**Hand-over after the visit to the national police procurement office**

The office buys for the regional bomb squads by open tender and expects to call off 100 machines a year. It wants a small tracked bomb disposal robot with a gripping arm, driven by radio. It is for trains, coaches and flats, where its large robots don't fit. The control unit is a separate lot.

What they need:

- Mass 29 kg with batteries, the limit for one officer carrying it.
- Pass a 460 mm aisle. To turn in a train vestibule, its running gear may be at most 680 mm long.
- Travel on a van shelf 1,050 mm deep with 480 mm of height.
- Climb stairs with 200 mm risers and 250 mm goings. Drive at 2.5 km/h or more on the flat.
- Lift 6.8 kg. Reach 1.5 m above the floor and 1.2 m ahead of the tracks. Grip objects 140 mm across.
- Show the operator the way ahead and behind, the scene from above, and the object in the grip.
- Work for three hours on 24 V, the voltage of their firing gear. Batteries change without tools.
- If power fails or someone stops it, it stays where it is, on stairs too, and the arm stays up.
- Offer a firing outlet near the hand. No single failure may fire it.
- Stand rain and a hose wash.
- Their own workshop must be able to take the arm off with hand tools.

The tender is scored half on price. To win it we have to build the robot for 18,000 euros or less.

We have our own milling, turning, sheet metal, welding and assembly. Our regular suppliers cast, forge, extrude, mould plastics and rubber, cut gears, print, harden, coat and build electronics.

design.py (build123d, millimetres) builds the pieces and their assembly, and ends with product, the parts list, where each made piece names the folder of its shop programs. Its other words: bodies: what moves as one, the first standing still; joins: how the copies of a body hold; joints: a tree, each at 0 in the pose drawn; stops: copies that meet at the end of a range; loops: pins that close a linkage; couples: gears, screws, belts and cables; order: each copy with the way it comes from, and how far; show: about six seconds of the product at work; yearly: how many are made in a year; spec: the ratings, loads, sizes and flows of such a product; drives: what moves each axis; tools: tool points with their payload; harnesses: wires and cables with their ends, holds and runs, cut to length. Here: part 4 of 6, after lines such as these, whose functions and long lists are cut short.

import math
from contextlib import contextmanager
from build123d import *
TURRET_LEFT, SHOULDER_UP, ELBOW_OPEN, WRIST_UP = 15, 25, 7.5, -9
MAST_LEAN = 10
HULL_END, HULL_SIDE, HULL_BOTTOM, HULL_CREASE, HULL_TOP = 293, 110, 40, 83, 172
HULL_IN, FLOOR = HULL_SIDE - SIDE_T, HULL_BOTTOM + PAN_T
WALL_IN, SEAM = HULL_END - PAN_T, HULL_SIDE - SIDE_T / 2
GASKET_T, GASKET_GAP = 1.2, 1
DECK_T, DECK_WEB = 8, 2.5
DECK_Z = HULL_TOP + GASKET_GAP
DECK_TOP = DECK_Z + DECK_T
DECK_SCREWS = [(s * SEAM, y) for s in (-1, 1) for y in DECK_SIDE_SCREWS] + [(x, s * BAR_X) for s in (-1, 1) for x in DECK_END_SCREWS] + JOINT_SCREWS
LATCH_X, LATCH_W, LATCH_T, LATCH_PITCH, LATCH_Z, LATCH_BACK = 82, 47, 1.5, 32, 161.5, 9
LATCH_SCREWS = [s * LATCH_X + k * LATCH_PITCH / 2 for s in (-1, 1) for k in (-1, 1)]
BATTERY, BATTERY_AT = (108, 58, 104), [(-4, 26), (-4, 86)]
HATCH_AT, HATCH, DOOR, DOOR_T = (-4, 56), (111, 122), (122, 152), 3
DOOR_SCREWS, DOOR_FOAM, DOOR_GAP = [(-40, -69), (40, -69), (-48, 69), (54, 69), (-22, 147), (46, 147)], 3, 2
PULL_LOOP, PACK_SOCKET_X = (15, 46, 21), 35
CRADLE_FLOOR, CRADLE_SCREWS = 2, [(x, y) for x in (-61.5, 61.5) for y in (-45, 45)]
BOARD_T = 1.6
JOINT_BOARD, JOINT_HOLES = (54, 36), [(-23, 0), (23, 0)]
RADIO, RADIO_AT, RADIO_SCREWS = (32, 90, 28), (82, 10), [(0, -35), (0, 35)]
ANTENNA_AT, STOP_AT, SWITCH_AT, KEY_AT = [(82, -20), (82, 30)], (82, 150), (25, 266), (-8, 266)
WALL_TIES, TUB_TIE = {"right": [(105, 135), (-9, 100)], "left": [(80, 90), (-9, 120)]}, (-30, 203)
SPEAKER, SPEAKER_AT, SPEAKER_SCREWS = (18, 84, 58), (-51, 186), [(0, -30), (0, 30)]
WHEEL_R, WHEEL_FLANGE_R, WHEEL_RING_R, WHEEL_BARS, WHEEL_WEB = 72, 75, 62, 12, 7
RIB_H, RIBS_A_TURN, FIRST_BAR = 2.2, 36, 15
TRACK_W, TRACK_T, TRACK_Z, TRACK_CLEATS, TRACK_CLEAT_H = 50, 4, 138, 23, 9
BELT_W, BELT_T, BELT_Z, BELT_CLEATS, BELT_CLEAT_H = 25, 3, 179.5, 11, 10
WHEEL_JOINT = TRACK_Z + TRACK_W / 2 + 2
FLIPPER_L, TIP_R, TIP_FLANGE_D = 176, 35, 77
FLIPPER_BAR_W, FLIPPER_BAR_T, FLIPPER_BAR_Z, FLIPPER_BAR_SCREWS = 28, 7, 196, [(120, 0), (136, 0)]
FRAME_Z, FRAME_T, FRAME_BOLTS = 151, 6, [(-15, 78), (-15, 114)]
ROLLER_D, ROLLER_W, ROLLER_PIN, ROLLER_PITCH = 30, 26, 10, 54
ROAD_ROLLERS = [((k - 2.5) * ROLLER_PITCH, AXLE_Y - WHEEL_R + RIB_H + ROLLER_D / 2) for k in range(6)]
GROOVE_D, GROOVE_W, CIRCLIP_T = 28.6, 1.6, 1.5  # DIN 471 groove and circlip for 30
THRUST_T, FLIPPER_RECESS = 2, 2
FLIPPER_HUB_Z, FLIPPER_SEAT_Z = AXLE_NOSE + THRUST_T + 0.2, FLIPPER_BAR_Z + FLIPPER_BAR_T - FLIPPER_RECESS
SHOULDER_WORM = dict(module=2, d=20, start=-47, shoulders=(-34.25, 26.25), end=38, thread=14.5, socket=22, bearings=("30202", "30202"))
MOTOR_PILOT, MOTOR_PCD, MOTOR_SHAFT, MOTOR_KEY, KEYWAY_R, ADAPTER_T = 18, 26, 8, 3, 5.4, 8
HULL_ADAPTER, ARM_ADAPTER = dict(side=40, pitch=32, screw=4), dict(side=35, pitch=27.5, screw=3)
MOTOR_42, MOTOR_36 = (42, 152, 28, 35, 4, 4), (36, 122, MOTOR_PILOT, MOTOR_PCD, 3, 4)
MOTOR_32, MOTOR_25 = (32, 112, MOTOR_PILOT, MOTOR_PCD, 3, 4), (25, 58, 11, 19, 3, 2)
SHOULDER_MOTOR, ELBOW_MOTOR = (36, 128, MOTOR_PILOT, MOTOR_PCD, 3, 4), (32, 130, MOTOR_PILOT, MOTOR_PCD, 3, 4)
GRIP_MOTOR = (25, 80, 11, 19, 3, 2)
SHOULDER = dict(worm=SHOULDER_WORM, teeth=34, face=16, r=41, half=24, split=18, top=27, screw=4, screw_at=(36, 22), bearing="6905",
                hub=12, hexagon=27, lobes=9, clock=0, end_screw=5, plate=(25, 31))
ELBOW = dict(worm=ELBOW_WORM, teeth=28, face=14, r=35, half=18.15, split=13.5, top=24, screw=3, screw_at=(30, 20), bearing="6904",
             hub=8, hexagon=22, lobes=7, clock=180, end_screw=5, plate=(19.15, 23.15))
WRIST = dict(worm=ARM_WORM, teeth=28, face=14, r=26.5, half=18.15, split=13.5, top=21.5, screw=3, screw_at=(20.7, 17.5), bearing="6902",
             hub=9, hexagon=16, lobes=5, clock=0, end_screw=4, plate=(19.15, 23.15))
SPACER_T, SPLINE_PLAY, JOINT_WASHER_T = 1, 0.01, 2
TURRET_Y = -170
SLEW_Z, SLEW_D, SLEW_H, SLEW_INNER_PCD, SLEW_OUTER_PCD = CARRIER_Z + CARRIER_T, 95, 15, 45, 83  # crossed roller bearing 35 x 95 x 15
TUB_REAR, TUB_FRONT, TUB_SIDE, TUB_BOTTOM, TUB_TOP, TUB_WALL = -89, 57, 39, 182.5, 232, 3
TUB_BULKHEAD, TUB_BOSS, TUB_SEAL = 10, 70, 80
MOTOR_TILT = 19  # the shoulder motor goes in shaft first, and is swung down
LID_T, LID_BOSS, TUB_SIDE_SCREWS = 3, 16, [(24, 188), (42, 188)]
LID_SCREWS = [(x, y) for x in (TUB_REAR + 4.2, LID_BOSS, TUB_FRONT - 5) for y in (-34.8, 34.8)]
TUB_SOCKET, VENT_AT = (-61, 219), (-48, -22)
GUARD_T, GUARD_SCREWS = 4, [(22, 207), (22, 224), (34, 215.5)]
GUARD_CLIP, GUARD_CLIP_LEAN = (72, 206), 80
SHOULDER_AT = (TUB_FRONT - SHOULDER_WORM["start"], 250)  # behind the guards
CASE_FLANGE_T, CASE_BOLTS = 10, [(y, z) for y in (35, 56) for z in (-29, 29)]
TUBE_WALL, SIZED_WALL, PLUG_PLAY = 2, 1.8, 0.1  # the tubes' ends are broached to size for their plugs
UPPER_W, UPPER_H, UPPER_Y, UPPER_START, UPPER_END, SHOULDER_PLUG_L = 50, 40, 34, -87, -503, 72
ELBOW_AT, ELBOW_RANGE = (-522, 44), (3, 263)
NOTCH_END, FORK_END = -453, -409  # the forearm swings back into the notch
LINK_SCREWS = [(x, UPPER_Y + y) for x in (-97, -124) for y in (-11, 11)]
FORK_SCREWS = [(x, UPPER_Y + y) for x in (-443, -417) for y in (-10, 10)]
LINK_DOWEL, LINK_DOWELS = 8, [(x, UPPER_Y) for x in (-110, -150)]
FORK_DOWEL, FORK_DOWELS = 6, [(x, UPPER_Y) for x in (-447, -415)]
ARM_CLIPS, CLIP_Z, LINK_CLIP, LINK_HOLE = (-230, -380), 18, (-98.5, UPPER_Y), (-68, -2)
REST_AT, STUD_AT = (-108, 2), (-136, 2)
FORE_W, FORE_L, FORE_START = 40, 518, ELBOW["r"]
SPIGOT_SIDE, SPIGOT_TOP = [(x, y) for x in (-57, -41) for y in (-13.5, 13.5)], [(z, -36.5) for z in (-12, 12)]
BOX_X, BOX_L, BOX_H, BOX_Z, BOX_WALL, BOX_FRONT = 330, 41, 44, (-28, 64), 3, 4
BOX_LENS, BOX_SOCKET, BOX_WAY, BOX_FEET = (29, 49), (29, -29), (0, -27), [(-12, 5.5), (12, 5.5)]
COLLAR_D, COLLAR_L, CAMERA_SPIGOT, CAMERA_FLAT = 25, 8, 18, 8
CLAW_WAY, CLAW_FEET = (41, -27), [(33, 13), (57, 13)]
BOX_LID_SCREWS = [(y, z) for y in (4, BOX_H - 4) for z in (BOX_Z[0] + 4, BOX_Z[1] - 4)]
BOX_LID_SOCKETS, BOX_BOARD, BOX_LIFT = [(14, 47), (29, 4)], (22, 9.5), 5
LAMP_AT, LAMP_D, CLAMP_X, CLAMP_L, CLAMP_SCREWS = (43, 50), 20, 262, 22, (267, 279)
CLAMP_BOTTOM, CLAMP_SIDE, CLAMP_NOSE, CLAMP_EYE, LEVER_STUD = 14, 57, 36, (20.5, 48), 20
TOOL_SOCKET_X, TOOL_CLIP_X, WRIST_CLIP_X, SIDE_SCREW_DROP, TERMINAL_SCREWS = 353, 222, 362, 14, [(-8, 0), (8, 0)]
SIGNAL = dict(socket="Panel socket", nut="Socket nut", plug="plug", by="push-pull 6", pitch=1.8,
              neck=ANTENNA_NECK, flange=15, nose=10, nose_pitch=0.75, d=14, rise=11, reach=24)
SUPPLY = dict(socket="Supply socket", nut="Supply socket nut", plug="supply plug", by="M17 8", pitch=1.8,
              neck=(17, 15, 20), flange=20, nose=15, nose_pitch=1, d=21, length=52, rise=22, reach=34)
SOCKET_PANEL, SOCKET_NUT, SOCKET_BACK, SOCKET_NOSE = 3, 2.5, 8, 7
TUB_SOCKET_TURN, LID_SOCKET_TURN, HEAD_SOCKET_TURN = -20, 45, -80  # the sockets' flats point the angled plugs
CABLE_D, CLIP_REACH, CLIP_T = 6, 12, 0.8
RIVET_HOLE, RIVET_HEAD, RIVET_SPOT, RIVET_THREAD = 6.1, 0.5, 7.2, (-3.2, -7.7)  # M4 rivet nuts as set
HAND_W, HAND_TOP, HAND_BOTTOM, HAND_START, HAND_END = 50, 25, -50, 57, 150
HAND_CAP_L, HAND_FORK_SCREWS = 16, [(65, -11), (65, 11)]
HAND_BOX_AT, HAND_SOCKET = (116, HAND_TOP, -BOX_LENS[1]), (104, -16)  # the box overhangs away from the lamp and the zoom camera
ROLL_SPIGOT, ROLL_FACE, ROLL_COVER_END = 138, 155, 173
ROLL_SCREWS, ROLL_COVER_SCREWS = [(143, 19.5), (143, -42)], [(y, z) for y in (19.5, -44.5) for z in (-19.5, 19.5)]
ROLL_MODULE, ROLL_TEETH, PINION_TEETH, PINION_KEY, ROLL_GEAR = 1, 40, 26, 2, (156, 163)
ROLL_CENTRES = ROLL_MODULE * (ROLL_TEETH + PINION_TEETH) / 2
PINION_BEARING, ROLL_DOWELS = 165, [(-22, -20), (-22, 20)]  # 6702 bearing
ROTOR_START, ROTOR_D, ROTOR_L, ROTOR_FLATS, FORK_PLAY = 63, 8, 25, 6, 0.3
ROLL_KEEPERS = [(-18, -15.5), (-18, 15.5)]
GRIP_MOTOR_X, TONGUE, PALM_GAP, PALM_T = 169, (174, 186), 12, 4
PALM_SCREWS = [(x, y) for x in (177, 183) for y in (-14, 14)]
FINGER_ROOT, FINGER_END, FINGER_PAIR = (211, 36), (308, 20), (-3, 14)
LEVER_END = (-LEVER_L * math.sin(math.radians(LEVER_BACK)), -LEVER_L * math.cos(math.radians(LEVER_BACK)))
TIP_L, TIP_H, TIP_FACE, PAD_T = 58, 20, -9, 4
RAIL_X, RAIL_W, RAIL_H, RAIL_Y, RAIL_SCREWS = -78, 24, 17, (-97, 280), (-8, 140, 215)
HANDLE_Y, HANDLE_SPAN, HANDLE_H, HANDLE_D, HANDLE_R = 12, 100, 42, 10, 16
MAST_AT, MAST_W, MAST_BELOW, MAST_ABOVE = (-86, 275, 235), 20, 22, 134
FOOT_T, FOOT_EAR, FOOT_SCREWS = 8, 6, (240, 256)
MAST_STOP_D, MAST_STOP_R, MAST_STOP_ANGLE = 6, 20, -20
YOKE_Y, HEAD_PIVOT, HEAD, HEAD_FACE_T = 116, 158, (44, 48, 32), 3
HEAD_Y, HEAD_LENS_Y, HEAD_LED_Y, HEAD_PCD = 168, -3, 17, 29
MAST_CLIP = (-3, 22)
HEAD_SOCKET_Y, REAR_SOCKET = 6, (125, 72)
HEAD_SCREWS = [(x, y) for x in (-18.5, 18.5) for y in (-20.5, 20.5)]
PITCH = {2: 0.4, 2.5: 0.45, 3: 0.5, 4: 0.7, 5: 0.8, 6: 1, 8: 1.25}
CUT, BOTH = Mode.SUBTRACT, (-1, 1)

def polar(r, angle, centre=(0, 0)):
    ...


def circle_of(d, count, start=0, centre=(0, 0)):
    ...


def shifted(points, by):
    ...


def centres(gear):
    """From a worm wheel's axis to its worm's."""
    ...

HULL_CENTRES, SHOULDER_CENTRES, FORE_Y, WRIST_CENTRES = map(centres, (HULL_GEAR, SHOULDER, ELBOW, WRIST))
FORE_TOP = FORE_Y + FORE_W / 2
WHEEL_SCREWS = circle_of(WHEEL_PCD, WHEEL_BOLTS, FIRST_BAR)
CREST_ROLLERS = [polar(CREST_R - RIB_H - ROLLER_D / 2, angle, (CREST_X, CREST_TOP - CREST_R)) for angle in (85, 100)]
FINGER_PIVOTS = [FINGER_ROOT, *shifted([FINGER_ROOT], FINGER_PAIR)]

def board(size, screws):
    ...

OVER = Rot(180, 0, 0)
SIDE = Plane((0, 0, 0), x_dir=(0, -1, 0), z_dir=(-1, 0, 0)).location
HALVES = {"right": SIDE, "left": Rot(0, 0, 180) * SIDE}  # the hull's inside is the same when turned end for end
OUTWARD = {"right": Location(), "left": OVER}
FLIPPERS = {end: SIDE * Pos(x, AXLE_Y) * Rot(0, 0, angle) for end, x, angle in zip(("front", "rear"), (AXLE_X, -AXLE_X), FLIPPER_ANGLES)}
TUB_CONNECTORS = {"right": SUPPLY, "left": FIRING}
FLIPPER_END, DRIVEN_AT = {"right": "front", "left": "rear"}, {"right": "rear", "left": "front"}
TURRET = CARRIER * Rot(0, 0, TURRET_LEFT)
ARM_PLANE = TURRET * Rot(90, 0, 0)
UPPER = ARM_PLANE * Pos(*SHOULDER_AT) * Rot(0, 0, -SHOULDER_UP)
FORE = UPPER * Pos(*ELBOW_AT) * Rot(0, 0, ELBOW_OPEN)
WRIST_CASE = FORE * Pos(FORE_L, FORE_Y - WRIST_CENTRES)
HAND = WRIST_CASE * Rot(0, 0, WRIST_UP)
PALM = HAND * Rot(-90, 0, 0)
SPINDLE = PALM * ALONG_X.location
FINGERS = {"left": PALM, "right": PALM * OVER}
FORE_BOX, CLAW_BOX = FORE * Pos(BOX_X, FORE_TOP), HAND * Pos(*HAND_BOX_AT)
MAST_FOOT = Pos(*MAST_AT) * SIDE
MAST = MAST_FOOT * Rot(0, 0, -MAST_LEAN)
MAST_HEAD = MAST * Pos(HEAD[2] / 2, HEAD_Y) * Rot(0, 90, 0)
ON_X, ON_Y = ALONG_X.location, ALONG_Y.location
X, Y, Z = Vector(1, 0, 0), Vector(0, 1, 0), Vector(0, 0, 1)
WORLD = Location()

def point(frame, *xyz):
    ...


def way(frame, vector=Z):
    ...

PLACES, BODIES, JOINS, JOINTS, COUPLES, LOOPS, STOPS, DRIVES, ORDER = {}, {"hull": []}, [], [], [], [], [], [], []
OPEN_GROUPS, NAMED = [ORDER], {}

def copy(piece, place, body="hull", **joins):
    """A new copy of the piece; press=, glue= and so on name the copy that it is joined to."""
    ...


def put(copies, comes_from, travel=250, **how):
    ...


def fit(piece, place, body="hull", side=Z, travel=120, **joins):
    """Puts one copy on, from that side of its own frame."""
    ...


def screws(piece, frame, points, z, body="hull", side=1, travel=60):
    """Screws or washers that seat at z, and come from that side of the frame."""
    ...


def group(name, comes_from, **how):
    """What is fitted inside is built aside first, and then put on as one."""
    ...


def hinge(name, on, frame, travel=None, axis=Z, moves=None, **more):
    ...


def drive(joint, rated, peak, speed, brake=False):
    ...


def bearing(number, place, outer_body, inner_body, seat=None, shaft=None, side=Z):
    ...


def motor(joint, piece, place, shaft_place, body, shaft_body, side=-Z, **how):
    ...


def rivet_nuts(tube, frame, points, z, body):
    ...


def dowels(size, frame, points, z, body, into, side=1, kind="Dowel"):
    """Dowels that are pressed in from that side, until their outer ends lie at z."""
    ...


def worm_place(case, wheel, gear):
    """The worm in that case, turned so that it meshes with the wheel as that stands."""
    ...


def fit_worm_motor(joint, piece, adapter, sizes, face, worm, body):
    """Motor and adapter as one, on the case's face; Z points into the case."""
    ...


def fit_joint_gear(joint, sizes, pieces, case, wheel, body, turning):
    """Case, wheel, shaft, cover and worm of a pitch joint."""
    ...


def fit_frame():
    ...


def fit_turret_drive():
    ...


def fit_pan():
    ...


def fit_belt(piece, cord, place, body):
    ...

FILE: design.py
def fit_running_gear(side):
    s = 1 if side == "right" else -1
    inner, pins = FRAME_Z - ROLLER_W, ROAD_ROLLERS + CREST_ROLLERS
    screws("Frame spacer", SIDE, FRAME_BOLTS, s * HULL_SIDE, side=s)
    with group(side + " track frame", way(SIDE, Z * s)):
        fit("Track frame", SIDE * Pos(0, 0, s * (FRAME_Z + FRAME_T / 2) - FRAME_T / 2))
        screws("Roller screw", SIDE, pins, s * (FRAME_Z + FRAME_T), side=s)
        screws("Roller sleeve", SIDE, pins, s * FRAME_Z, side=-s)
        seats = {f"{side} roller {k}": SIDE * Pos(*at, s * (inner + 0.2)) * OUTWARD[side] for k, at in enumerate(pins, 1)}
        put([copy("Track roller", seat, name) for name, seat in seats.items()], way(SIDE, Z * -s), 60)
        screws("Roller washer", SIDE, pins, s * inner, side=-s)
        screws("Lock nut M5", SIDE, pins, s * (inner - 1.2), side=-s)
    for name, seat in seats.items():
        hinge(name, "hull", seat * Pos(0, 0, ROLLER_W / 2))
    screws("Cap screw M8x55", SIDE, FRAME_BOLTS, s * (FRAME_Z + FRAME_T), side=s)
    with group(side + " track", way(SIDE, Z * s)):
        back_to_back = OUTWARD[side] * Pos(0, 0, WHEEL_JOINT) * Rot(0, 0, 2 * FIRST_BAR) * OVER
        wheels = {end: copy("Main wheel", frame * back_to_back, f"{side} {end} wheels") for end, frame in FLIPPERS.items()}
        put(list(wheels.values()), None)
        track = fit_belt("Main track", "Track cord", SIDE * Pos(0, 0, s * TRACK_Z), "hull")
    COUPLES.append({"follows": f"{side} idler", "drive": f"{side} track", "between": [wheels[FLIPPER_END[side]], wheels[DRIVEN_AT[side]]], "belt": track})
    for end in FLIPPERS:
        frame, body, flippers, tip = FLIPPERS[end] * OUTWARD[side], f"{side} {end} wheels", end + " flippers", f"{side} {end} tip wheel"
        stub, face = frame * Pos(FLIPPER_L, 0, WHEEL_JOINT), FLIPPER_BAR_Z + FLIPPER_BAR_T
        with group(f"{side} {end} flipper", way(frame)):
            roller = fit("Tip wheel", stub, tip)
            for z in (13, 6):
                bearing("608", stub * Pos(0, 0, z), tip, flippers, roller, side=-Z)
            fit("Tip axle", stub, flippers)
            screws("Tip washer", stub, [(0, 0)], 6, flippers, -1)
            screws("Button screw M4x6", stub, [(0, 0)], 5, flippers, -1)
            wheel = fit("Flipper wheel", frame * Pos(0, 0, WHEEL_JOINT), body)
            belt = fit_belt("Flipper belt", "Belt cord", frame * Pos(0, 0, BELT_Z), flippers)
        screws("Washer M5", frame, WHEEL_SCREWS, WHEEL_JOINT + WHEEL_WEB, body)
        screws("Cap screw M5x22", frame, WHEEL_SCREWS, WHEEL_JOINT + WHEEL_WEB + 1, body)
        fit("Thrust washer", frame * Pos(0, 0, FLIPPER_HUB_Z - THRUST_T), flippers)
        fit("Flipper bar", frame * Pos(0, 0, FLIPPER_BAR_Z), flippers)
        screws("End washer", frame, [(0, 0)], FLIPPER_SEAT_Z, flippers)
        screws("Button screw M5x10", frame, [(0, 0)], FLIPPER_SEAT_Z + 1.2, flippers)
        screws("Button screw M6x12", frame, [(FLIPPER_L, 0)], FLIPPER_SEAT_Z, flippers)
        screws("Button screw M4x6", frame, FLIPPER_BAR_SCREWS, face, flippers)
        hinge(tip, flippers, stub * Pos(0, 0, 13))
        COUPLES.append({"follows": tip, "drive": f"{side} track" if end == DRIVEN_AT[side] else f"{side} idler", "between": [roller, wheel], "belt": belt})


def fit_clip(name, place, body, screw="Button screw M4x10", hanging=False, tube=None):
    """A cable clip on the face whose frame this is, or on a rivet nut in that tube; a hanging one has its loop over the edge."""
    if tube:
        rivet_nuts(tube, place, [(0, 0)], 0, body)
        place = place * Pos(0, 0, RIVET_HEAD)
    seat = place * Pos(0, 0, 2 * CLIP_T)
    clip = seat * Rot(0, 180, 0) if hanging else place
    NAMED[name] = {"by": fit("Cable clip", clip, body, -Z if hanging else Z), "at": point(clip, 0, CLIP_REACH, CABLE_D / 2 + CLIP_T + 0.05), "along": way(place, X)}
    screws(screw, seat, [(0, 0)], 0, body)


def fit_socket(name, place, body, panel=SOCKET_PANEL, opening=None, size=SIGNAL):
    """From inside; in a box it comes in by the opening, and then goes through the wall."""
    socket = copy(size["socket"], place, body)
    put([socket], None, path=[way(place, Z * -11), opening or way(place, Z * -60)])
    fit(size["nut"], place * Pos(0, 0, panel - SOCKET_PANEL), body)
    NAMED[name] = {"on": socket, "by": "solder", "at": point(place, 0, 0, -SOCKET_BACK), "out": way(place, -Z), "row": way(place, X), "pitch": size["pitch"]}


def fit_plug(name, body, size=SIGNAL, form="Angled"):
    socket = NAMED[name]["on"]
    place = place_of(socket) * Pos(0, 0, SOCKET_NUT)
    leaves, out = ((size["reach"], 0, size["rise"]), X) if form == "Angled" else ((0, 0, size["length"]), Z)
    NAMED[name + " plug"] = {"on": socket, "drawn": fit(f"{form} {size['plug']}", place, body), "by": size["by"], "at": point(place, *leaves), "out": way(place, out)}


def place_of(name):
    piece, _, number = name.rpartition("-")
    return PLACES[piece][int(number) - 1]


def fit_mast():
    ear = MAST_W / 2 + 1
    with group("mast", [0, 0, 1]):
        fit("Mast", MAST, "mast")
        fit("Mast yoke", MAST, "mast", Y)
        screws("Cap screw M5x16", MAST, [(0, YOKE_Y + 8)], 14, "mast")
        with group("mast head", way(MAST, Y)):
            face = fit("Mast face", MAST_HEAD, "mast")
            fit("Mast camera", MAST_HEAD * Pos(0, HEAD_LENS_Y), "mast", -Z)
            screws("Button screw M2.5x8", MAST_HEAD, circle_of(HEAD_PCD, 3, 30, (0, HEAD_LENS_Y)), HEAD_FACE_T, "mast")
            fit("LED bar", MAST_HEAD * Pos(0, HEAD_LED_Y), "mast", glue=face)
            with group("mast head case", way(MAST_HEAD, -Z)):
                fit("Mast head", MAST_HEAD, "mast")
                fit_socket("mast head", MAST_HEAD * Pos(0, HEAD_SOCKET_Y, -HEAD[2]) * Rot(0, 0, HEAD_SOCKET_TURN) * OVER, "mast")
            screws("Black screw M2.5x8", MAST_HEAD, HEAD_SCREWS, HEAD_FACE_T, "mast")
        for s in BOTH:
            screws("Black screw M4x8", MAST, [(0, HEAD_PIVOT)], s * (HEAD[0] / 2 + 4), "mast", s)
        fit_clip("mast clip", MAST * Pos(*MAST_CLIP, -MAST_W / 2) * Rot(0, 0, -90) * OVER, "mast", "Button screw M4x8")
    washer = fit("Friction washer", MAST * Pos(0, 0, MAST_W / 2), "mast", -X)
    screws("Washer M8", MAST, [(0, 0)], ear + FOOT_EAR, "mast")
    fit("Star knob", MAST * Pos(0, 0, ear + FOOT_EAR + 1.6) * Rot(0, 0, 10), "mast")
    clear, stop = math.degrees(math.asin((MAST_W + MAST_STOP_D) / 2 / MAST_STOP_R)), MAST_STOP_ANGLE + MAST_LEAN
    hinge("mast", "hull", MAST, [round(stop + clear - 90), round(stop - clear + 90)], holds_by=[washer, "Mast foot-1"])
    fit_plug("mast head", "mast")
    fit_plug("rear wall", "hull")


def fit_deck():
    rail = Pos(RAIL_X, 0, DECK_TOP)
    fit("Deck gasket", Pos(0, 0, HULL_TOP))
    with group("front deck", [0, 0, 1]):
        deck = fit("Front deck", Pos(0, 0, DECK_Z))
        fit("Turret seal", Pos(0, TURRET_Y, DECK_TOP - 5), press=deck)
    with group("rear deck", [0, 0, 1]):
        fit("Rear deck", Pos(0, 0, DECK_Z))
        fit("Power switch", Pos(*SWITCH_AT, DECK_TOP))
        fit("Stop button", Pos(*STOP_AT, DECK_TOP))
        fit("Arming switch", Pos(*KEY_AT, DECK_TOP))
        screws("Switch nut", WORLD, [SWITCH_AT, STOP_AT, KEY_AT], DECK_TOP - DECK_WEB, side=-1)
        screws("Antenna", WORLD, ANTENNA_AT, DECK_TOP)
        screws("Socket nut", WORLD, ANTENNA_AT, DECK_TOP - DECK_WEB, side=-1)
        fit("Intercom", Pos(*SPEAKER_AT, DECK_TOP))
        screws("Button screw M3x8", WORLD, shifted(SPEAKER_SCREWS, SPEAKER_AT), DECK_TOP - DECK_WEB, side=-1)
    screws("Black screw M4x16", WORLD, [p for p in DECK_SCREWS if abs(p[0]) == SEAM], DECK_TOP)
    screws("Cap screw M4x12", WORLD, [p for p in DECK_SCREWS if abs(p[0]) < SEAM], DECK_TOP - 4)
    for s in BOTH:
        fit("Deck latch", Pos(s * LATCH_X, -HULL_END, DECK_TOP), side=-Y)
    screws("Button screw M4x8", WORLD, [(x, LATCH_BACK - HULL_END) for x in LATCH_SCREWS], DECK_TOP + LATCH_T)
    screws("Button screw M4x12", SIDE * ON_X, [(LATCH_Z, z) for z in LATCH_SCREWS], HULL_END + LATCH_T)
    with group("rail", [0, 0, 1]):
        posts = [(0, HANDLE_Y), (0, HANDLE_Y + HANDLE_SPAN)]
        fit("Deck rail", rail)
        screws("Handle ferrule", rail, posts, RAIL_H)
        fit("Handle", rail * Pos(0, HANDLE_Y, RAIL_H + 1.5))
        screws("Cap screw M5x22", rail, posts, 5, side=-1)
        foot = fit("Mast foot", MAST_FOOT, side=Y)
        screws("Cap screw M5x20", rail, [(0, y) for y in FOOT_SCREWS], RAIL_H + FOOT_T)
        fit("Dowel 6x12", MAST_FOOT * Pos(*polar(MAST_STOP_R, MAST_STOP_ANGLE), MAST_W / 2 + FOOT_EAR - 11), press=foot)
        screws("Button screw M5x10", rail * ON_Y, [(RAIL_H / 2 + 1, 0)], RAIL_Y[0], side=-1)
    screws("Cap screw M5x20", rail, [(0, y) for y in RAIL_SCREWS], RAIL_H - 5)


def fit_turret():
    case, wheel = ARM_PLANE * Pos(*SHOULDER_AT) * OVER, UPPER * OVER
    worm = worm_place(case, wheel, SHOULDER)
    flange = TURRET * Pos(TUB_FRONT - TUB_BULKHEAD, 0, SHOULDER_AT[1] - SHOULDER_CENTRES) * ON_X
    tub = fit("Turret housing", TURRET, "turret")
    screws("Cap screw M4x14", TURRET, circle_of(SLEW_INNER_PCD, 8, 22.5), TUB_BOTTOM + TUB_WALL - 4.5, "turret")
    for side, outward in OUTWARD.items():
        mount = ARM_PLANE * Pos(*TUB_TIE) * outward * Pos(0, 0, TUB_SIDE - TUB_WALL) * OVER
        tie = copy("Tie mount", mount, "turret", glue=tub)
        put([tie], [0, 0, 1])
        NAMED[f"turret {side} tie"] = {"tie": tie, "at": point(mount, 0, 0, 7.5), "along": way(mount, X), "after": tie}
    motor("shoulder", "Shoulder motor", flange, Location(flange.position, worm.orientation), "turret", "shoulder worm", -Z.rotate(Axis.X, MOTOR_TILT + 10),
          turn={"at": point(flange, 0, SHOULDER_MOTOR[0] / 2), "axis": way(flange, X), "angle": MOTOR_TILT})
    screws("Cap screw M3x14", flange, circle_of(MOTOR_PCD, 4), TUB_BULKHEAD - 3, "turret")
    with group("shoulder gear", way(TURRET, X)):
        pieces = ("Shoulder case", "Shoulder wheel", "Shoulder shaft", "Shoulder cover", "Shoulder worm")
        fit_joint_gear("shoulder", SHOULDER, pieces, case, wheel, "turret", "upper arm")
    screws("Case bolt", case * ON_X, CASE_BOLTS, SHOULDER_WORM["start"] + CASE_FLANGE_T, "turret")
    hinge("shoulder", "turret", UPPER, [-SHOULDER_UP, 220 - SHOULDER_UP], -Z, "upper arm", after={"turret": -TURRET_LEFT, "elbow": 120})
    for side, outward in OUTWARD.items():
        fit_socket("turret " + side, ARM_PLANE * Pos(*TUB_SOCKET) * Rot(0, 0, TUB_SOCKET_TURN) * outward * Pos(0, 0, TUB_SIDE), "turret",
                   opening=[0, 0, 60], size=TUB_CONNECTORS[side])
    lid = TURRET * Pos(0, 0, TUB_TOP + GASKET_GAP)
    fit("Turret gasket", TURRET * Pos(0, 0, TUB_TOP), "turret")
    fit("Turret lid", lid, "turret")
    screws("Button screw M3x8", lid, LID_SCREWS, LID_T, "turret")
    fit("Vent", lid * Pos(*VENT_AT, LID_T), "turret")
    screws("Cap screw M5x10", ARM_PLANE, TUB_SIDE_SCREWS, TUB_SIDE, "turret")
    fit_fork("Shoulder link", UPPER, UPPER, SHOULDER, "upper arm")


def fit_fork(piece, frame, axis, sizes, body, clip=None):
    """A plate on each end of the joint's shaft; a cable clip may lie under the right one's screw."""
    inner, outer = sizes["plate"]
    washer, screw = {4: ("Wrist washer", "Button screw M4x12"), 5: ("Joint washer", "Button screw M5x16")}[sizes["end_screw"]]
    for s in BOTH:
        fit(piece, frame * Pos(0, 0, inner if s > 0 else -outer), body, Z * s)
        screws(washer, axis, [(0, 0)], s * outer, body, s)
        if clip and s > 0:
            fit_clip(clip, axis * Pos(0, 0, outer + JOINT_WASHER_T) * Rot(0, 0, 180), body, screw)
        else:
            screws(screw, axis, [(0, 0)], s * (outer + JOINT_WASHER_T), body, s)


def fit_arm_drive(joint, sizes, family, case, wheel, turning):
    pieces = [f"{family} {part}" for part in ("gear case", "wheel", "shaft", "gear cover", "worm")]
    face = case * Pos(sizes["worm"]["start"], centres(sizes)) * ON_X
    with group(joint + " drive", way(case, X)):
        fit_joint_gear(joint, sizes, pieces, case, wheel, "forearm", turning)
        fit_worm_motor(joint, joint.capitalize() + " motor", "Arm motor adapter", ARM_ADAPTER, face, worm_place(case, wheel, sizes), "forearm")


def fit_box(piece, box, tube, body, feet, driver, camera, lid, floor_socket=None, lid_sockets=()):
    """A camera box with its board and camera; the lid follows the wires."""
    board = box * Pos(-BOX_FRONT - BOX_LIFT, *BOX_BOARD) * Rot(0, -90, 0)
    rivet_nuts(tube, box * ON_Y, feet, 0, body)
    with group(body + " box", way(box, Y)):
        case = fit(piece, box, body)
        fit("Box heat pad", board, body, glue=case)
        fit(driver, board, body)
        screws("Button screw M3x6", board, JOINT_HOLES, BOARD_T, body)
        if floor_socket:
            fit_socket(floor_socket, box * ON_Y * Pos(*BOX_SOCKET) * Rot(0, 0, 90) * OVER, body, opening=way(box, X * -60))
    screws("Button screw M4x12", box * ON_Y, feet, 4, body)
    screws(camera, box * ON_X, [BOX_LENS], 0, body)
    screws("Set screw M4x4", box, [(COLLAR_L / 2, BOX_LENS[0])], BOX_LENS[1] + CAMERA_FLAT + 4, body)
    back = box * ON_X * Pos(0, 0, -BOX_L - GASKET_GAP - LID_T)
    fit("Box gasket", box * ON_X * Pos(0, 0, -BOX_L - GASKET_T), body, -Z)
    with group(body + " box lid", way(back, -Z)):
        fit(lid, back, body)
        for name, at, size in zip(lid_sockets, BOX_LID_SOCKETS, (SUPPLY, SIGNAL)):
            fit_socket(name, back * Pos(*at) * Rot(0, 0, LID_SOCKET_TURN) * OVER, body, size=size)
    screws("Black screw M2.5x8", back, BOX_LID_SCREWS, 0, body, -1)


def fit_forearm():
    half, (clip_x, clip_y) = FORE_W / 2, SPIGOT_SIDE[1]
    arm = fit("Forearm tube", FORE, "forearm")
    fit_arm_drive("elbow", ELBOW, "Elbow", FORE * Rot(0, 180, 0), UPPER * Pos(*ELBOW_AT) * Rot(0, 180, 0), "upper arm")
    fit_arm_drive("wrist", WRIST, "Arm", WRIST_CASE, HAND, "hand")
    for s, side in zip(BOTH, ("left", "right")):
        screws("Button screw M4x8", FORE, [(-x, FORE_Y + y) for x, y in SPIGOT_SIDE if (x, y) != (clip_x, clip_y)], s * half, "forearm", s)
        fit_clip(side + " elbow clip", FORE * Pos(-clip_x, FORE_Y + clip_y, s * half) * (Rot(0, 0, 180) if s > 0 else OVER), "forearm", "Button screw M4x8")
        screws("Cap screw M4x8", FORE * ON_Y, shifted(SPIGOT_TOP, (0, FORE_L)), FORE_Y + s * half, "forearm", s)
    fit_box("Camera box", FORE_BOX, arm, "forearm", BOX_FEET, "Joint driver", "Zoom camera", "Forearm box lid", "forearm floor", ("forearm", "lamp"))
    clamp, feet = FORE * ON_X * Pos(0, 0, CLAMP_X), [(x, FORE_Y - SIDE_SCREW_DROP) for x in CLAMP_SCREWS]
    rivet_nuts(arm, FORE, feet, half, "forearm")
    fit("Lamp clamp", clamp, "forearm", Y)
    screws("Cap screw M4x45", FORE, feet, CLAMP_SIDE, "forearm")
    screws("Lanyard ring", clamp, [CLAMP_EYE], CLAMP_NOSE, "forearm")
    fit_plug("forearm floor", "forearm")
    fit("Arm lamp", clamp * Pos(*LAMP_AT, -12), "forearm")
    fit("Clamp lever", FORE * Pos(CLAMP_X + CLAMP_L / 2, LAMP_AT[0] - LAMP_D / 2 - LEVER_STUD, LAMP_AT[1]) * Rot(90, 0, 0), "forearm")
    fit_clip("wrist clip", FORE * Pos(WRIST_CLIP_X, FORE_TOP, SIDE_SCREW_DROP) * Rot(-90, 0, 180), "forearm", hanging=True, tube=arm)
    terminal = FORE * Pos(TOOL_SOCKET_X, FORE_Y + SIDE_SCREW_DROP, -half) * Rot(0, 180, 0)
    rivet_nuts(arm, terminal, TERMINAL_SCREWS, 0, "forearm")
    fit("Tool terminal", terminal * Pos(0, 0, RIVET_HEAD), "forearm")
    screws("Cap screw M4x18", terminal, TERMINAL_SCREWS, RIVET_HEAD + 10, "forearm")
    fit_clip("tool clip", FORE * Pos(TOOL_CLIP_X, FORE_Y - 6, -half) * Rot(0, 180, 0), "forearm", tube=arm)
    hinge("elbow", "upper arm", FORE, [angle - ELBOW_OPEN for angle in ELBOW_RANGE], moves="forearm", after={"shoulder": 30})
    hinge("wrist", "forearm", HAND, [-90 - WRIST_UP, 90 - WRIST_UP], moves="hand", after={"elbow": 60})


def fit_claw():
    nut = PALM * Pos(FINGER_ROOT[0] + LEVER_END[0], 0)
    crosshead = fit("Crosshead", nut, "crosshead", X)
    fit("Lower palm plate", PALM * Pos(0, 0, -PALM_GAP / 2 - PALM_T), "claw", -Z)
    screws("Button screw M3x8", PALM, PALM_SCREWS, -PALM_GAP / 2 - PALM_T, "claw", -1)
    for (side, frame), up in zip(FINGERS.items(), (1, -1)):
        inner, outer, tip, end = f"{side} inner finger", f"{side} outer finger", f"{side} fingertip", frame * Pos(*FINGER_END)
        with group(side + " finger", way(PALM)):
            jaw = fit(tip.capitalize(), end, tip)
            fit("Grip pad", end * Pos(0, TIP_FACE) * Rot(90, 0, 0), tip, glue=jaw)
            fit("Inner finger", frame * Pos(*FINGER_PIVOTS[0]), inner, -X)
            fit("Outer finger", frame * Pos(*FINGER_PIVOTS[1]), outer, Y)
            screws("Shoulder screw", end, [(0, 0), FINGER_PAIR], up * TIP_H / 2, tip, up)
        hinge(inner, "claw", frame * Pos(*FINGER_PIVOTS[0]))
        hinge(outer, "claw", frame * Pos(*FINGER_PIVOTS[1]))
        hinge(tip, inner, end)
        LOOPS.append({"between": [tip, outer], "at": point(end, *FINGER_PAIR), "axis": way(frame)})
        LOOPS.append({"between": ["crosshead", inner], "type": "slot", "at": point(frame * Pos(*FINGER_ROOT), *LEVER_END), "axis": way(frame), "along": way(frame, Y)})
    fit("Upper palm plate", PALM * Pos(0, 0, PALM_GAP / 2), "claw")
    screws("Button screw M3x8", PALM, PALM_SCREWS, PALM_GAP / 2 + PALM_T, "claw")
    screws("Shoulder screw", PALM, [(x, s * y) for s in BOTH for x, y in FINGER_PIVOTS], PALM_GAP / 2 + PALM_T, "claw")
    JOINTS.append({"name": "grip", "type": "slide", "on": "claw", "moves": "crosshead", "at": point(nut, 0, 0), "axis": way(PALM, X), "range": [-1.7, 18.7]})
    COUPLES.append({"follows": "grip screw", "drive": "grip", "ratio": -360 / PITCH[8], "between": [NAMED["grip"][1], crosshead]})


def fit_hand():
    along = HAND * ON_X
    flange, grip = along * Pos(-ROLL_CENTRES, 0, ROLL_SPIGOT), SPINDLE * Pos(0, 0, GRIP_MOTOR_X)
    shaft = flange * Rot(0, 0, 180 + 180 / PINION_TEETH)
    pinion = shaft * Pos(0, 0, ROLL_GEAR[0] - ROLL_SPIGOT)
    with group("hand", way(HAND, X)):
        housing = fit("Roll housing", HAND, "hand")
        bearing("3806", along * Pos(0, 0, ROLL_SPIGOT), "hand", "claw", housing, side=-Z)
        screws("Keeper washer", along, ROLL_KEEPERS, ROLL_SPIGOT, "hand", -1)
        screws("Button screw M3x6", along, ROLL_KEEPERS, ROLL_SPIGOT - 0.8, "hand", -1)
        motor("claw roll", "Roll motor", flange * Rot(0, 0, 90), shaft, "hand", "roll pinion")
        screws("Cap screw M3x20", flange, circle_of(MOTOR_25[3], 2, 90), ROLL_FACE - ROLL_SPIGOT - 3, "hand")
        with group("spindle", way(HAND, X)):
            spindle = fit("Roll spindle", SPINDLE, "claw")
            motor("grip", "Grip motor", grip, grip, "claw", "grip screw")
            screws("Cap screw M3x22", SPINDLE, circle_of(MOTOR_25[3], 2), TONGUE[1], "claw")
        fit("Circlip", SPINDLE * Pos(0, 0, ROLL_SPIGOT - CIRCLIP_T), "claw", -Z, snap=spindle)
        dowels("3x10", along, ROLL_DOWELS, ROLL_FACE + 4, "hand", [housing])
        with group("roll cover", way(HAND, X)):
            cover = fit("Roll cover", HAND, "hand")
            fit("Roll seal", along * Pos(0, 0, ROLL_COVER_END - 6), "hand", -Z, press=cover)
            rings = bearing("6702", along * Pos(-ROLL_CENTRES, 0, PINION_BEARING), "hand", "roll pinion", cover, side=-Z)
            gear = fit("Roll pinion", pinion, "roll pinion", -Z, press=rings[1])
        screws("Cap screw M3x20", along, ROLL_COVER_SCREWS, ROLL_COVER_END - 3, "hand")
        fit_claw()
        fit("Slip ring fork", grip * Pos(0, 0, -GRIP_MOTOR[1]), "claw", -Z, glue=NAMED["grip"][0])
        with group("hand tube", way(HAND, -X)):
            shell = fit("Hand tube", HAND, "hand")
            wall = HAND * Pos(*HAND_SOCKET, HAND_W / 2 - SIZED_WALL + SOCKET_PANEL) * Rot(0, 0, 180)
            fit_socket("hand wall", wall, "hand", SIZED_WALL, way(HAND, X * -80))
        for s in BOTH:
            screws("Button screw M3x8", HAND, ROLL_SCREWS, s * HAND_W / 2, "hand", s)
        with group("hand cap", way(HAND, -X)):
            ring = along * Pos(0, 0, HAND_START + HAND_CAP_L)
            fit("Hand cap", HAND, "hand")
            put([copy("Slip ring", ring, "hand"), copy("Slip ring rotor", SPINDLE * Pos(0, 0, ROTOR_START), "claw")], way(ring))
            screws("Button screw M3x8", ring, [(0, s * 10) for s in BOTH], 2, "hand")
        fit_box("Claw box", CLAW_BOX, shell, "hand", CLAW_FEET, "Claw driver", "Claw camera", "Claw box lid")
    for s in BOTH:
        screws("Black screw M5x16", HAND, HAND_FORK_SCREWS, s * HAND_W / 2, "hand", s)
    hinge("claw roll", "hand", SPINDLE * Pos(0, 0, ROLL_SPIGOT), moves="claw")
    hinge("roll pinion", "hand", flange)
    hinge("grip screw", "claw", grip)
    COUPLES.append({"follows": "roll pinion", "drive": "claw roll", "ratio": -ROLL_TEETH / PINION_TEETH, "between": [gear, spindle]})


def fit_arm():
    top, link = UPPER_Y + UPPER_H / 2, SHOULDER["plate"][1]
    with group("arm", way(UPPER, Y)):
        fit_forearm()
        fit_fork("Wrist plate", HAND, HAND, WRIST, "hand", "hand clip")
        fit_hand()
        fit_fork("Elbow plate", UPPER, UPPER * Pos(*ELBOW_AT), ELBOW, "upper arm")
        fit("Elbow plug", UPPER, "upper arm", -Y)
        with group("upper arm", None, path=[way(UPPER, X * (FORK_END - UPPER_END + 4)), way(UPPER, Z * 150)]):
            arm = fit("Upper arm tube", UPPER, "upper arm")
            fit("Shoulder plug", UPPER, "upper arm", X)
            for s, side in zip((1, -1), OUTWARD):
                for k, x in enumerate(ARM_CLIPS, 1):
                    face = UPPER * Pos(x, top, s * CLIP_Z) * Rot(-90, 0, 0) * Rot(0, 0, 90 + s * 90)
                    fit_clip(f"{side} arm clip {k}", face, "upper arm", hanging=True, tube=arm)
            rivet_nuts(arm, UPPER * ON_Y, [REST_AT[::-1], STUD_AT[::-1]], top, "upper arm")
            fit("Arm rest", UPPER * ON_Y * Pos(*REST_AT[::-1], top + RIVET_HEAD), "upper arm")
            fit("Accessory stud", UPPER * ON_Y * Pos(*STUD_AT[::-1], top + RIVET_HEAD), "upper arm")
        for s in BOTH:
            dowels("6x16", UPPER, FORK_DOWELS, s * UPPER_W / 2, "upper arm", ["Elbow plug-1"], s, "Pull dowel")
            screws("Black screw M5x16", UPPER, FORK_SCREWS, s * UPPER_W / 2, "upper arm", s)
    for s, (side, outward) in zip((1, -1), OUTWARD.items()):
        dowels("8x20", UPPER, LINK_DOWELS, s * link, "upper arm", ["Shoulder plug-1"], s, "Pull dowel")
        screws("Button screw M6x16", UPPER, LINK_SCREWS, s * link, "upper arm", s)
        fit("Shoulder guard", ARM_PLANE * Pos(0, 0, s * (TUB_SIDE + GUARD_T / 2) - GUARD_T / 2), "turret", Z * s)
        screws("Black screw M3x8", ARM_PLANE, GUARD_SCREWS, s * (TUB_SIDE + GUARD_T), "turret", s)
        fit_clip(side + " guard clip", ARM_PLANE * Pos(*GUARD_CLIP, s * (TUB_SIDE + GUARD_T)) * Rot(0, 0, s * 90 - GUARD_CLIP_LEAN) * outward, "turret", "Button screw M4x6")
        fit_clip(side + " link clip", UPPER * Pos(*LINK_CLIP, s * link) * Rot(0, 0, s * 90) * outward, "upper arm", "Button screw M4x6")
        fit_plug("turret " + side, "turret", TUB_CONNECTORS[side])
    fit_plug("forearm", "forearm", SUPPLY, "Straight")
    fit_plug("lamp", "forearm")
    fit_plug("hand wall", "hand")


def fit_door():
    door = Pos(*HATCH_AT, DECK_TOP + DOOR_GAP)
    with group("battery door", [0, 0, 1]):
        lid = fit("Battery door", door)
        fit("Door gasket", door * Pos(0, 0, -DOOR_FOAM), side=-Z, glue=lid)
        JOINS.extend([spacer, lid, "glue"] for spacer in screws("Door spacer", door, DOOR_SCREWS, 0, side=-1))
        fit("Battery pad", door * Pos(-30, 0) * Rot(0, 90, 0), side=X, glue=lid)
    screws("Door washer", door, DOOR_SCREWS, DOOR_T)
    screws("Thumb screw", door, DOOR_SCREWS, DOOR_T + 1)


fit_frame()
fit_pan()
fit_turret_drive()
screws("Battery", WORLD, BATTERY_AT, FLOOR + CRADLE_FLOOR, travel=150)
for track_side in HALVES:
    fit_running_gear(track_side)
fit_deck()
fit_turret()
fit_door()
fit_mast()
fit_arm()

# Ratings: the gear motor's torque x the ratio x 0.42 for a worm, or 0.95 for a chain or spur stage; the drivers' current limits set the peaks.
for track_side, flipper_end in FLIPPER_END.items():
    drive(track_side + " track", 9.4, 16, 700, brake=True)
    drive(flipper_end + " flippers", 58, 74, 18)
drive("turret", 69, 87, 15)
drive("shoulder", 150, 190, 7)
drive("elbow", 84, 107, 12)
drive("wrist", 38, 49, 26)
drive("claw roll", 5.8, 8, 58)
drive("grip", 900, 1300, 5)

# ======== Wiring


def bus_nets(supply="+24V"):
    """Two contacts share each pole of the supply. The picture has a return of its own, which no motor current reaches."""
    return [supply, supply, "GND", "GND", "CANH", "CANL", "ARM_VIDEO", "ARM_VIDEO_RETURN"]


def track_nets(supply="+24V"):
    return [supply] * 3 + ["GND"] * 3


def motor_nets(k):
    """The encoder's two lines carry A and B, or an absolute encoder's clock and data."""
    return [f"M{k}_A", f"M{k}_B", "+3V3", "GND", f"ENC{k}_A", f"ENC{k}_B"]


# The boards' sockets J1, J2 and so on, with their nets from pin 1.
SOCKETS = {
    "Main board": {"battery 1": ["GND", "BAT1"], "battery 2": ["GND", "BAT2"], "tracks": track_nets("+24V_TRACKS"),
                   "right joints": bus_nets("+24V_RIGHT")[:6], "left joints": bus_nets("+24V_LEFT")[:6], "arm": bus_nets("+24V_ARM"),
                   "front": ["+12V", "GND", "FRONT_VIDEO", "+5V", "GND", "FRONT_ANGLE", "+5V", "GND", "TURRET_ANGLE"],
                   "rear": ["+12V", "GND", "REAR_VIDEO", "+5V", "GND", "REAR_ANGLE"],
                   "radio": ["+12V", "GND", "TX", "RX", "VIDEO", "TALK", "MIC", "ARM"], "mast": ["+12V", "GND", "MAST_VIDEO", "+12V", "MAST_LED"],
                   "intercom": ["SPEAKER", "GND", "MIC", "GND"], "switch": ["BAT_FUSED", "ON"], "stop": ["ON", "RUN"], "key": ["+24V_TOOL", "KEYED"],
                   "tool": ["TOOL_A", "TOOL_B"], "track control": ["RUN", "CANH", "CANL"]},
    "Track driver": {"bus": track_nets(), **{f"motor {k}": motor_nets(k) + ["+24V_BRAKES", f"BRAKE{k}"] for k in (1, 2)}, "control": ["RUN", "CANH", "CANL"]},
    "Joint driver": {"bus in": bus_nets(), "bus out": ["+24V_HAND"] + bus_nets()[3:], "motor 1": motor_nets(1) + ["+24V_AUX", "BRAKE"], "motor 2": motor_nets(2),
                     "camera": ["+24V_AUX", "GND", "CAMERA", "ZOOM"], "lamp": ["+24V_AUX", "LAMP"]},
}
SOCKETS["Claw driver"] = SOCKETS["Joint driver"]
HARNESSES = []
THIN, POWER = "AWG26 silicone ", "AWG22 PTFE "
# Amps with everything at its rating: a 60 W motor, a brake, the claw's motors, both tracks, the hand, a hull driver, and the whole arm
MOTOR_AMPS, BRAKE_AMPS, ROLL_AMPS, GRIP_AMPS, TRACK_AMPS = 2.8, 0.15, 0.45, 1.3, 14.4
HAND_AMPS = ROLL_AMPS + GRIP_AMPS + 0.1
HULL_AMPS = 2 * MOTOR_AMPS + BRAKE_AMPS
ARM_AMPS = HULL_AMPS + 0.25 + HAND_AMPS
PACK_AMPS = (TRACK_AMPS + 2 * HULL_AMPS + ARM_AMPS) / 2
SIGNAL_WIRES = [(THIN + "yellow", 0.05), (THIN + "green", 0.05), (THIN + "white", 0.02), (THIN + "grey", 0.02)]
HULL_BUS, ARM_BUS, HAND_BUS = ([("AWG20 PTFE red", amps / n)] * n + [("AWG20 PTFE black", amps / n)] * n + SIGNAL_WIRES
                               for amps, n in ((HULL_AMPS, 2), (ARM_AMPS, 2), (HAND_AMPS, 1)))
HYBRID = "x0.14 screened robot cable, a twisted pair for the bus and one for the picture"
MOTOR_WIRES = [(POWER + "red", MOTOR_AMPS), (POWER + "black", MOTOR_AMPS)] + [(THIN + colour, 0.02) for colour in ("blue", "green", "yellow", "white")]
BRAKED_WIRES = MOTOR_WIRES + [(THIN + "orange", BRAKE_AMPS), (THIN + "violet", BRAKE_AMPS)]
CAMERA_WIRES = [(THIN + "red", 0.2), (THIN + "black", 0.2), (THIN + "yellow", 0.02)]
SENSOR_WIRES = [(THIN + colour, 0.02) for colour in ("brown", "blue", "white")]
LAMP_WIRES, TOOL_WIRES = [(THIN + "orange", 0.15), (THIN + "violet", 0.15)], [(POWER + "brown", 3), (POWER + "blue", 3)]


class Harness:
    """Ends, holds, runs and wires of one harness; fitted sockets, plugs, clips and ties are found by their names."""

    def __init__(self, name, after=None):
        self.nets, self.words = {}, {"name": name, "ends": {}, "holds": {}, "runs": [], **({"after": after} if after else {})}
        HARNESSES.append(self.words)

    def plug(self, end, board, socket, **more):
        sockets = SOCKETS[board.rpartition("-")[0]]
        self.nets[end] = sockets[socket]
        self.words["ends"][end] = {"board": board, "ref": f"J{list(sockets).index(socket) + 1}", "keyed": "printed sleeve", **more}

    def lead(self, end, on, at, out, row=X, by="lead", **more):
        """An end on a bought unit, given in the unit's own frame."""
        place = place_of(on)
        self.words["ends"][end] = {"on": on, "by": by, "at": point(place, *at), "out": way(place, out), "row": way(place, row), **more}

    def run(self, *via, **words):
        for name in (v for v in via if isinstance(v, str) and v not in self.words["ends"]):
            self.words["holds" if "along" in NAMED[name] else "ends"][name] = NAMED[name]
        self.words["runs"].append({"via": list(via), **words})

    def wires(self, start, end, kinds, first=1, to=1):
        """Wires from the board plug's pins, counted from first, to the other end's, counted from to."""
        for k, (kind, amps) in enumerate(kinds):
            net = self.nets[start][first + k - 1]
            other = self.nets[end][k] if end in self.nets else net
            self.words.setdefault("wires", []).append([net if net == other else f"{net}>{other}", f"{start}.{first + k}", f"{end}.{to + k}", kind, amps])

    def cable(self, kind, d, start, end, nets, kinds, first=1):
        cores = [[net, str(k), str(k), wire.split()[-1] + " 0.5 mm2" * wire.startswith("AWG20"), amps]
                 for k, (net, (wire, amps)) in enumerate(zip(nets, kinds), first)]
        self.words.setdefault("cables", []).append({"kind": kind, "d": d, "from": start, "to": end, "cores": cores})


def wire_unit(name, after, board, socket, unit, at, out, kinds, *way_there, row=X, by="lead", **words):
    """A bought unit's own lead, to a socket of a board."""
    harness = Harness(name, after)
    harness.plug("plug", board, socket)
    harness.lead("unit", unit, at, out, row, by)
    harness.run("unit", *way_there, "plug", **words)
    harness.wires("plug", "unit", kinds)


def wire_socket(name, after, board, socket, panel, kinds, *way_there, **words):
    """Wires from the back of a panel socket to a board."""
    harness = Harness(name, after)
    harness.plug("plug", board, socket)
    harness.run(panel, *way_there, "plug", **words)
    harness.wires("plug", panel, kinds)


def wire_motor(joint, sizes, after, board, channel, *way_there, kinds=MOTOR_WIRES, **words):
    wire_unit(joint.capitalize() + " motor", after, board, f"motor {channel}", NAMED[joint][0], (0, 0, -sizes[1]), -Z, kinds, *way_there, **words)


def wire_loom(main, laid):
    """From the main board along the right wall to the drivers, the front sensors, and up through the turret."""
    loom, shoulder = Harness("Hull loom", laid), NAMED["shoulder"][0]
    for socket, length in (("tracks", 70), ("right joints", 70), ("left joints", 80), ("arm", 95), ("front", 115), ("tool", 125), ("track control", 100)):
        loom.plug(socket, main, socket)
        loom.run(socket, length, "right tie 1")
    loom.plug("track driver", "Track driver-1", "bus")
    loom.plug("track logic", "Track driver-1", "control")
    loom.plug("right driver", "Joint driver-1", "bus in")
    loom.plug("left driver", "Joint driver-2", "bus in")
    loom.plug("shoulder channel", "Joint driver-1", "motor 1")
    loom.lead("camera", "Drive camera-1", (0, -12, -24), -Z)
    loom.lead("reader", "Encoder reader-1", (-11, 0, 7), -X, Y)
    loom.lead("turret reader", "Turret reader-1", (-11, 0, 7), -X, Y)
    # The motor's plug and both sockets pass the turret's bore, so the turret comes off without unsoldering
    loom.lead("shoulder motor", shoulder, (17.5, 0, 20 - SHOULDER_MOTOR[1]), X, Z, by="Nano-Fit 2x4", after=shoulder)
    for side in OUTWARD:
        NAMED["turret " + side]["after"] = NAMED["turret " + side]["on"]
    loom.run("right tie 1", 126, "right tie 2", cover="braid")
    loom.run("right tie 2", 90, "track driver")
    loom.run("right tie 2", 110, "track logic", cover="twisted")
    loom.run("right tie 2", 145, [-50, -70, 100], "right driver")
    loom.run("right tie 2", 210, [-50, -66, 104], [30, -80, 96], "left driver", cover="twisted")
    loom.run("right tie 2", 165, [-90, -40, 102], [-15, -72, 104], "bridge tie 1", cover="braid")
    loom.run("bridge tie 1", 85, [-20, -86, 96], "shoulder channel")
    loom.run("bridge tie 1", 119, "bridge tie 2")
    loom.run("bridge tie 2", 49, "camera")
    loom.run("bridge tie 2", 66, [-10, -251, 97], "reader")
    loom.run("bridge tie 1", 125, [-20, -92, 120], [-38, -120, 144], "turret reader")
    up = [[0, TURRET_Y + 4, 116], [0, TURRET_Y, 170]]
    for s, side in zip(BOTH, OUTWARD):
        loom.run("bridge tie 1", 180, *up, point(TURRET, -2, s * 20, 189), f"turret {side} tie")
        loom.run(f"turret {side} tie", 50, "turret " + side)
    loom.run("turret left tie", 55, "shoulder motor")
    loom.wires("tracks", "track driver", [("AWG16 PTFE " + colour, TRACK_AMPS / 3) for colour in ["red"] * 3 + ["black"] * 3])
    loom.wires("track control", "track logic", [(POWER + "white", 0.5)] + SIGNAL_WIRES[:2])
    for side in OUTWARD:
        loom.wires(side + " joints", side + " driver", HULL_BUS[:6])
    loom.wires("arm", "turret right", ARM_BUS[:4])
    for k in (4, 6):
        loom.cable("2x0.14 screened robot cable, a twisted pair", 2.4, "arm", "turret right", loom.nets["arm"][k:], ARM_BUS[k:k + 2], k + 1)
    loom.wires("tool", "turret left", TOOL_WIRES)
    loom.wires("shoulder channel", "shoulder motor", BRAKED_WIRES)
    for end, kinds, first in (("camera", CAMERA_WIRES, 1), ("reader", SENSOR_WIRES, 4), ("turret reader", SENSOR_WIRES, 7)):
        loom.wires("front", end, kinds, first)


def wire_hull():
    main, laid = "Main board-1", "Battery-1"
    wire_loom(main, laid)
    for k, way_there in ((1, (140, [24, 50, 172], [13, 86, 162], [9, 114, 164])), (2, (80, [30, 104, 173]))):
        wire_unit(f"Battery {k}", laid, main, f"battery {k}", f"Battery-{k}", (PACK_SOCKET_X, 0, BATTERY[2]), Z,
                  [("AWG12 silicone black", PACK_AMPS), ("AWG12 silicone red", PACK_AMPS)], *way_there, by="XT60")
    track = [("AWG18 silicone red", 7), ("AWG18 silicone black", 7)]
    track += [("AWG24 silicone " + colour, 0.2) for colour in ("blue", "green", "yellow", "white", "orange", "violet")]
    for k, side, toward, way_there in ((1, "right", -Y, (60, "left tie 1", 175, [62, 5, 92], [30, -18, 98])), (2, "left", Y, (150, [-76, -60, 72], [-58, -24, 94]))):
        unit = NAMED[side + " track"][0]
        out = Vector(way(place_of(unit).inverse(), toward))
        wire_unit(side.capitalize() + " track motor", laid, "Track driver-1", f"motor {k}", unit, out * 19.5 + Z * (5 - MOTOR_42[1]), out, track, *way_there, row=Z)
    wire_motor("front flippers", MOTOR_36, laid, "Joint driver-1", 2, 135, [-62, -42, 128], [-50, -90, 112])
    wire_motor("rear flippers", MOTOR_36, laid, "Joint driver-2", 1, 76, "left tie 2", 143, [75, -45, 104], [25, -76, 94])
    wire_motor("turret", MOTOR_32, laid, "Joint driver-2", 2, 155, [34, -9, 124], [20, -40, 116], [14, -100, 96])
    rear = Harness("Rear sensors", laid)
    rear.plug("plug", main, "rear")
    rear.lead("camera", "Drive camera-2", (0, 12, -24), -Z)
    rear.lead("reader", "Encoder reader-2", (-11, 0, 7), -X, Y)
    rear.run("plug", 55, "camera")
    rear.run("plug", 90, [30, 260, 125], [32, 260, 98], "reader")
    rear.wires("plug", "camera", CAMERA_WIRES)
    rear.wires("plug", "reader", SENSOR_WIRES, 4)
    radio = [(THIN + "red", 0.5), (THIN + "black", 0.5)] + [(THIN + colour, 0.02) for colour in ("green", "white", "yellow", "blue", "grey", "orange")]
    wire_unit("Radio", laid, main, "radio", "Radio-1", (-6, RADIO[1] / 2, 18), Y, radio, 140, [62, 95, 85], [56, 125, 130])
    for k, (x, y) in enumerate(ANTENNA_AT, 1):
        aerial = Harness(f"Antenna {k}", laid)
        aerial.lead("radio", "Radio-1", (x - RADIO_AT[0], y - RADIO_AT[1], RADIO[2] + 6), Z, by="SMA", keyed="printed sleeve")
        aerial.lead("antenna", f"Antenna-{k}", (0, 0, -10), -Z)
        aerial.run("radio", 130, [x, y - 40, 135], "antenna")
        aerial.words["cables"] = [{"kind": "coax", "d": 1.8, "from": "radio", "to": "antenna", "amps": 0.1}]
    wire_unit("Power switch", laid, main, "switch", "Power switch-1", (0, 0, -16), -Z, [("AWG22 silicone red", 1.2), ("AWG22 silicone orange", 1.2)], 100, [20, 225, 160], by="solder")
    wire_unit("Stop button", laid, main, "stop", "Stop button-1", (0, 0, -14), -Z, [("AWG22 silicone orange", 0.65), ("AWG22 silicone white", 0.65)], 130, [60, 150, 152], [28, 175, 158], by="solder")
    wire_unit("Arming switch", laid, main, "key", "Arming switch-1", (0, 0, -16), -Z, TOOL_WIRES, 115, [-12, 228, 156], by="solder")
    wire_unit("Intercom", laid, main, "intercom", "Intercom-1", (0, 0, 0), -Z, [(THIN + colour, 0.3) for colour in ("red", "black", "white", "grey")], 115, [-30, 200, 150])
    wire_socket("Mast socket", laid, main, "mast", "rear wall", CAMERA_WIRES + LAMP_WIRES, 72)
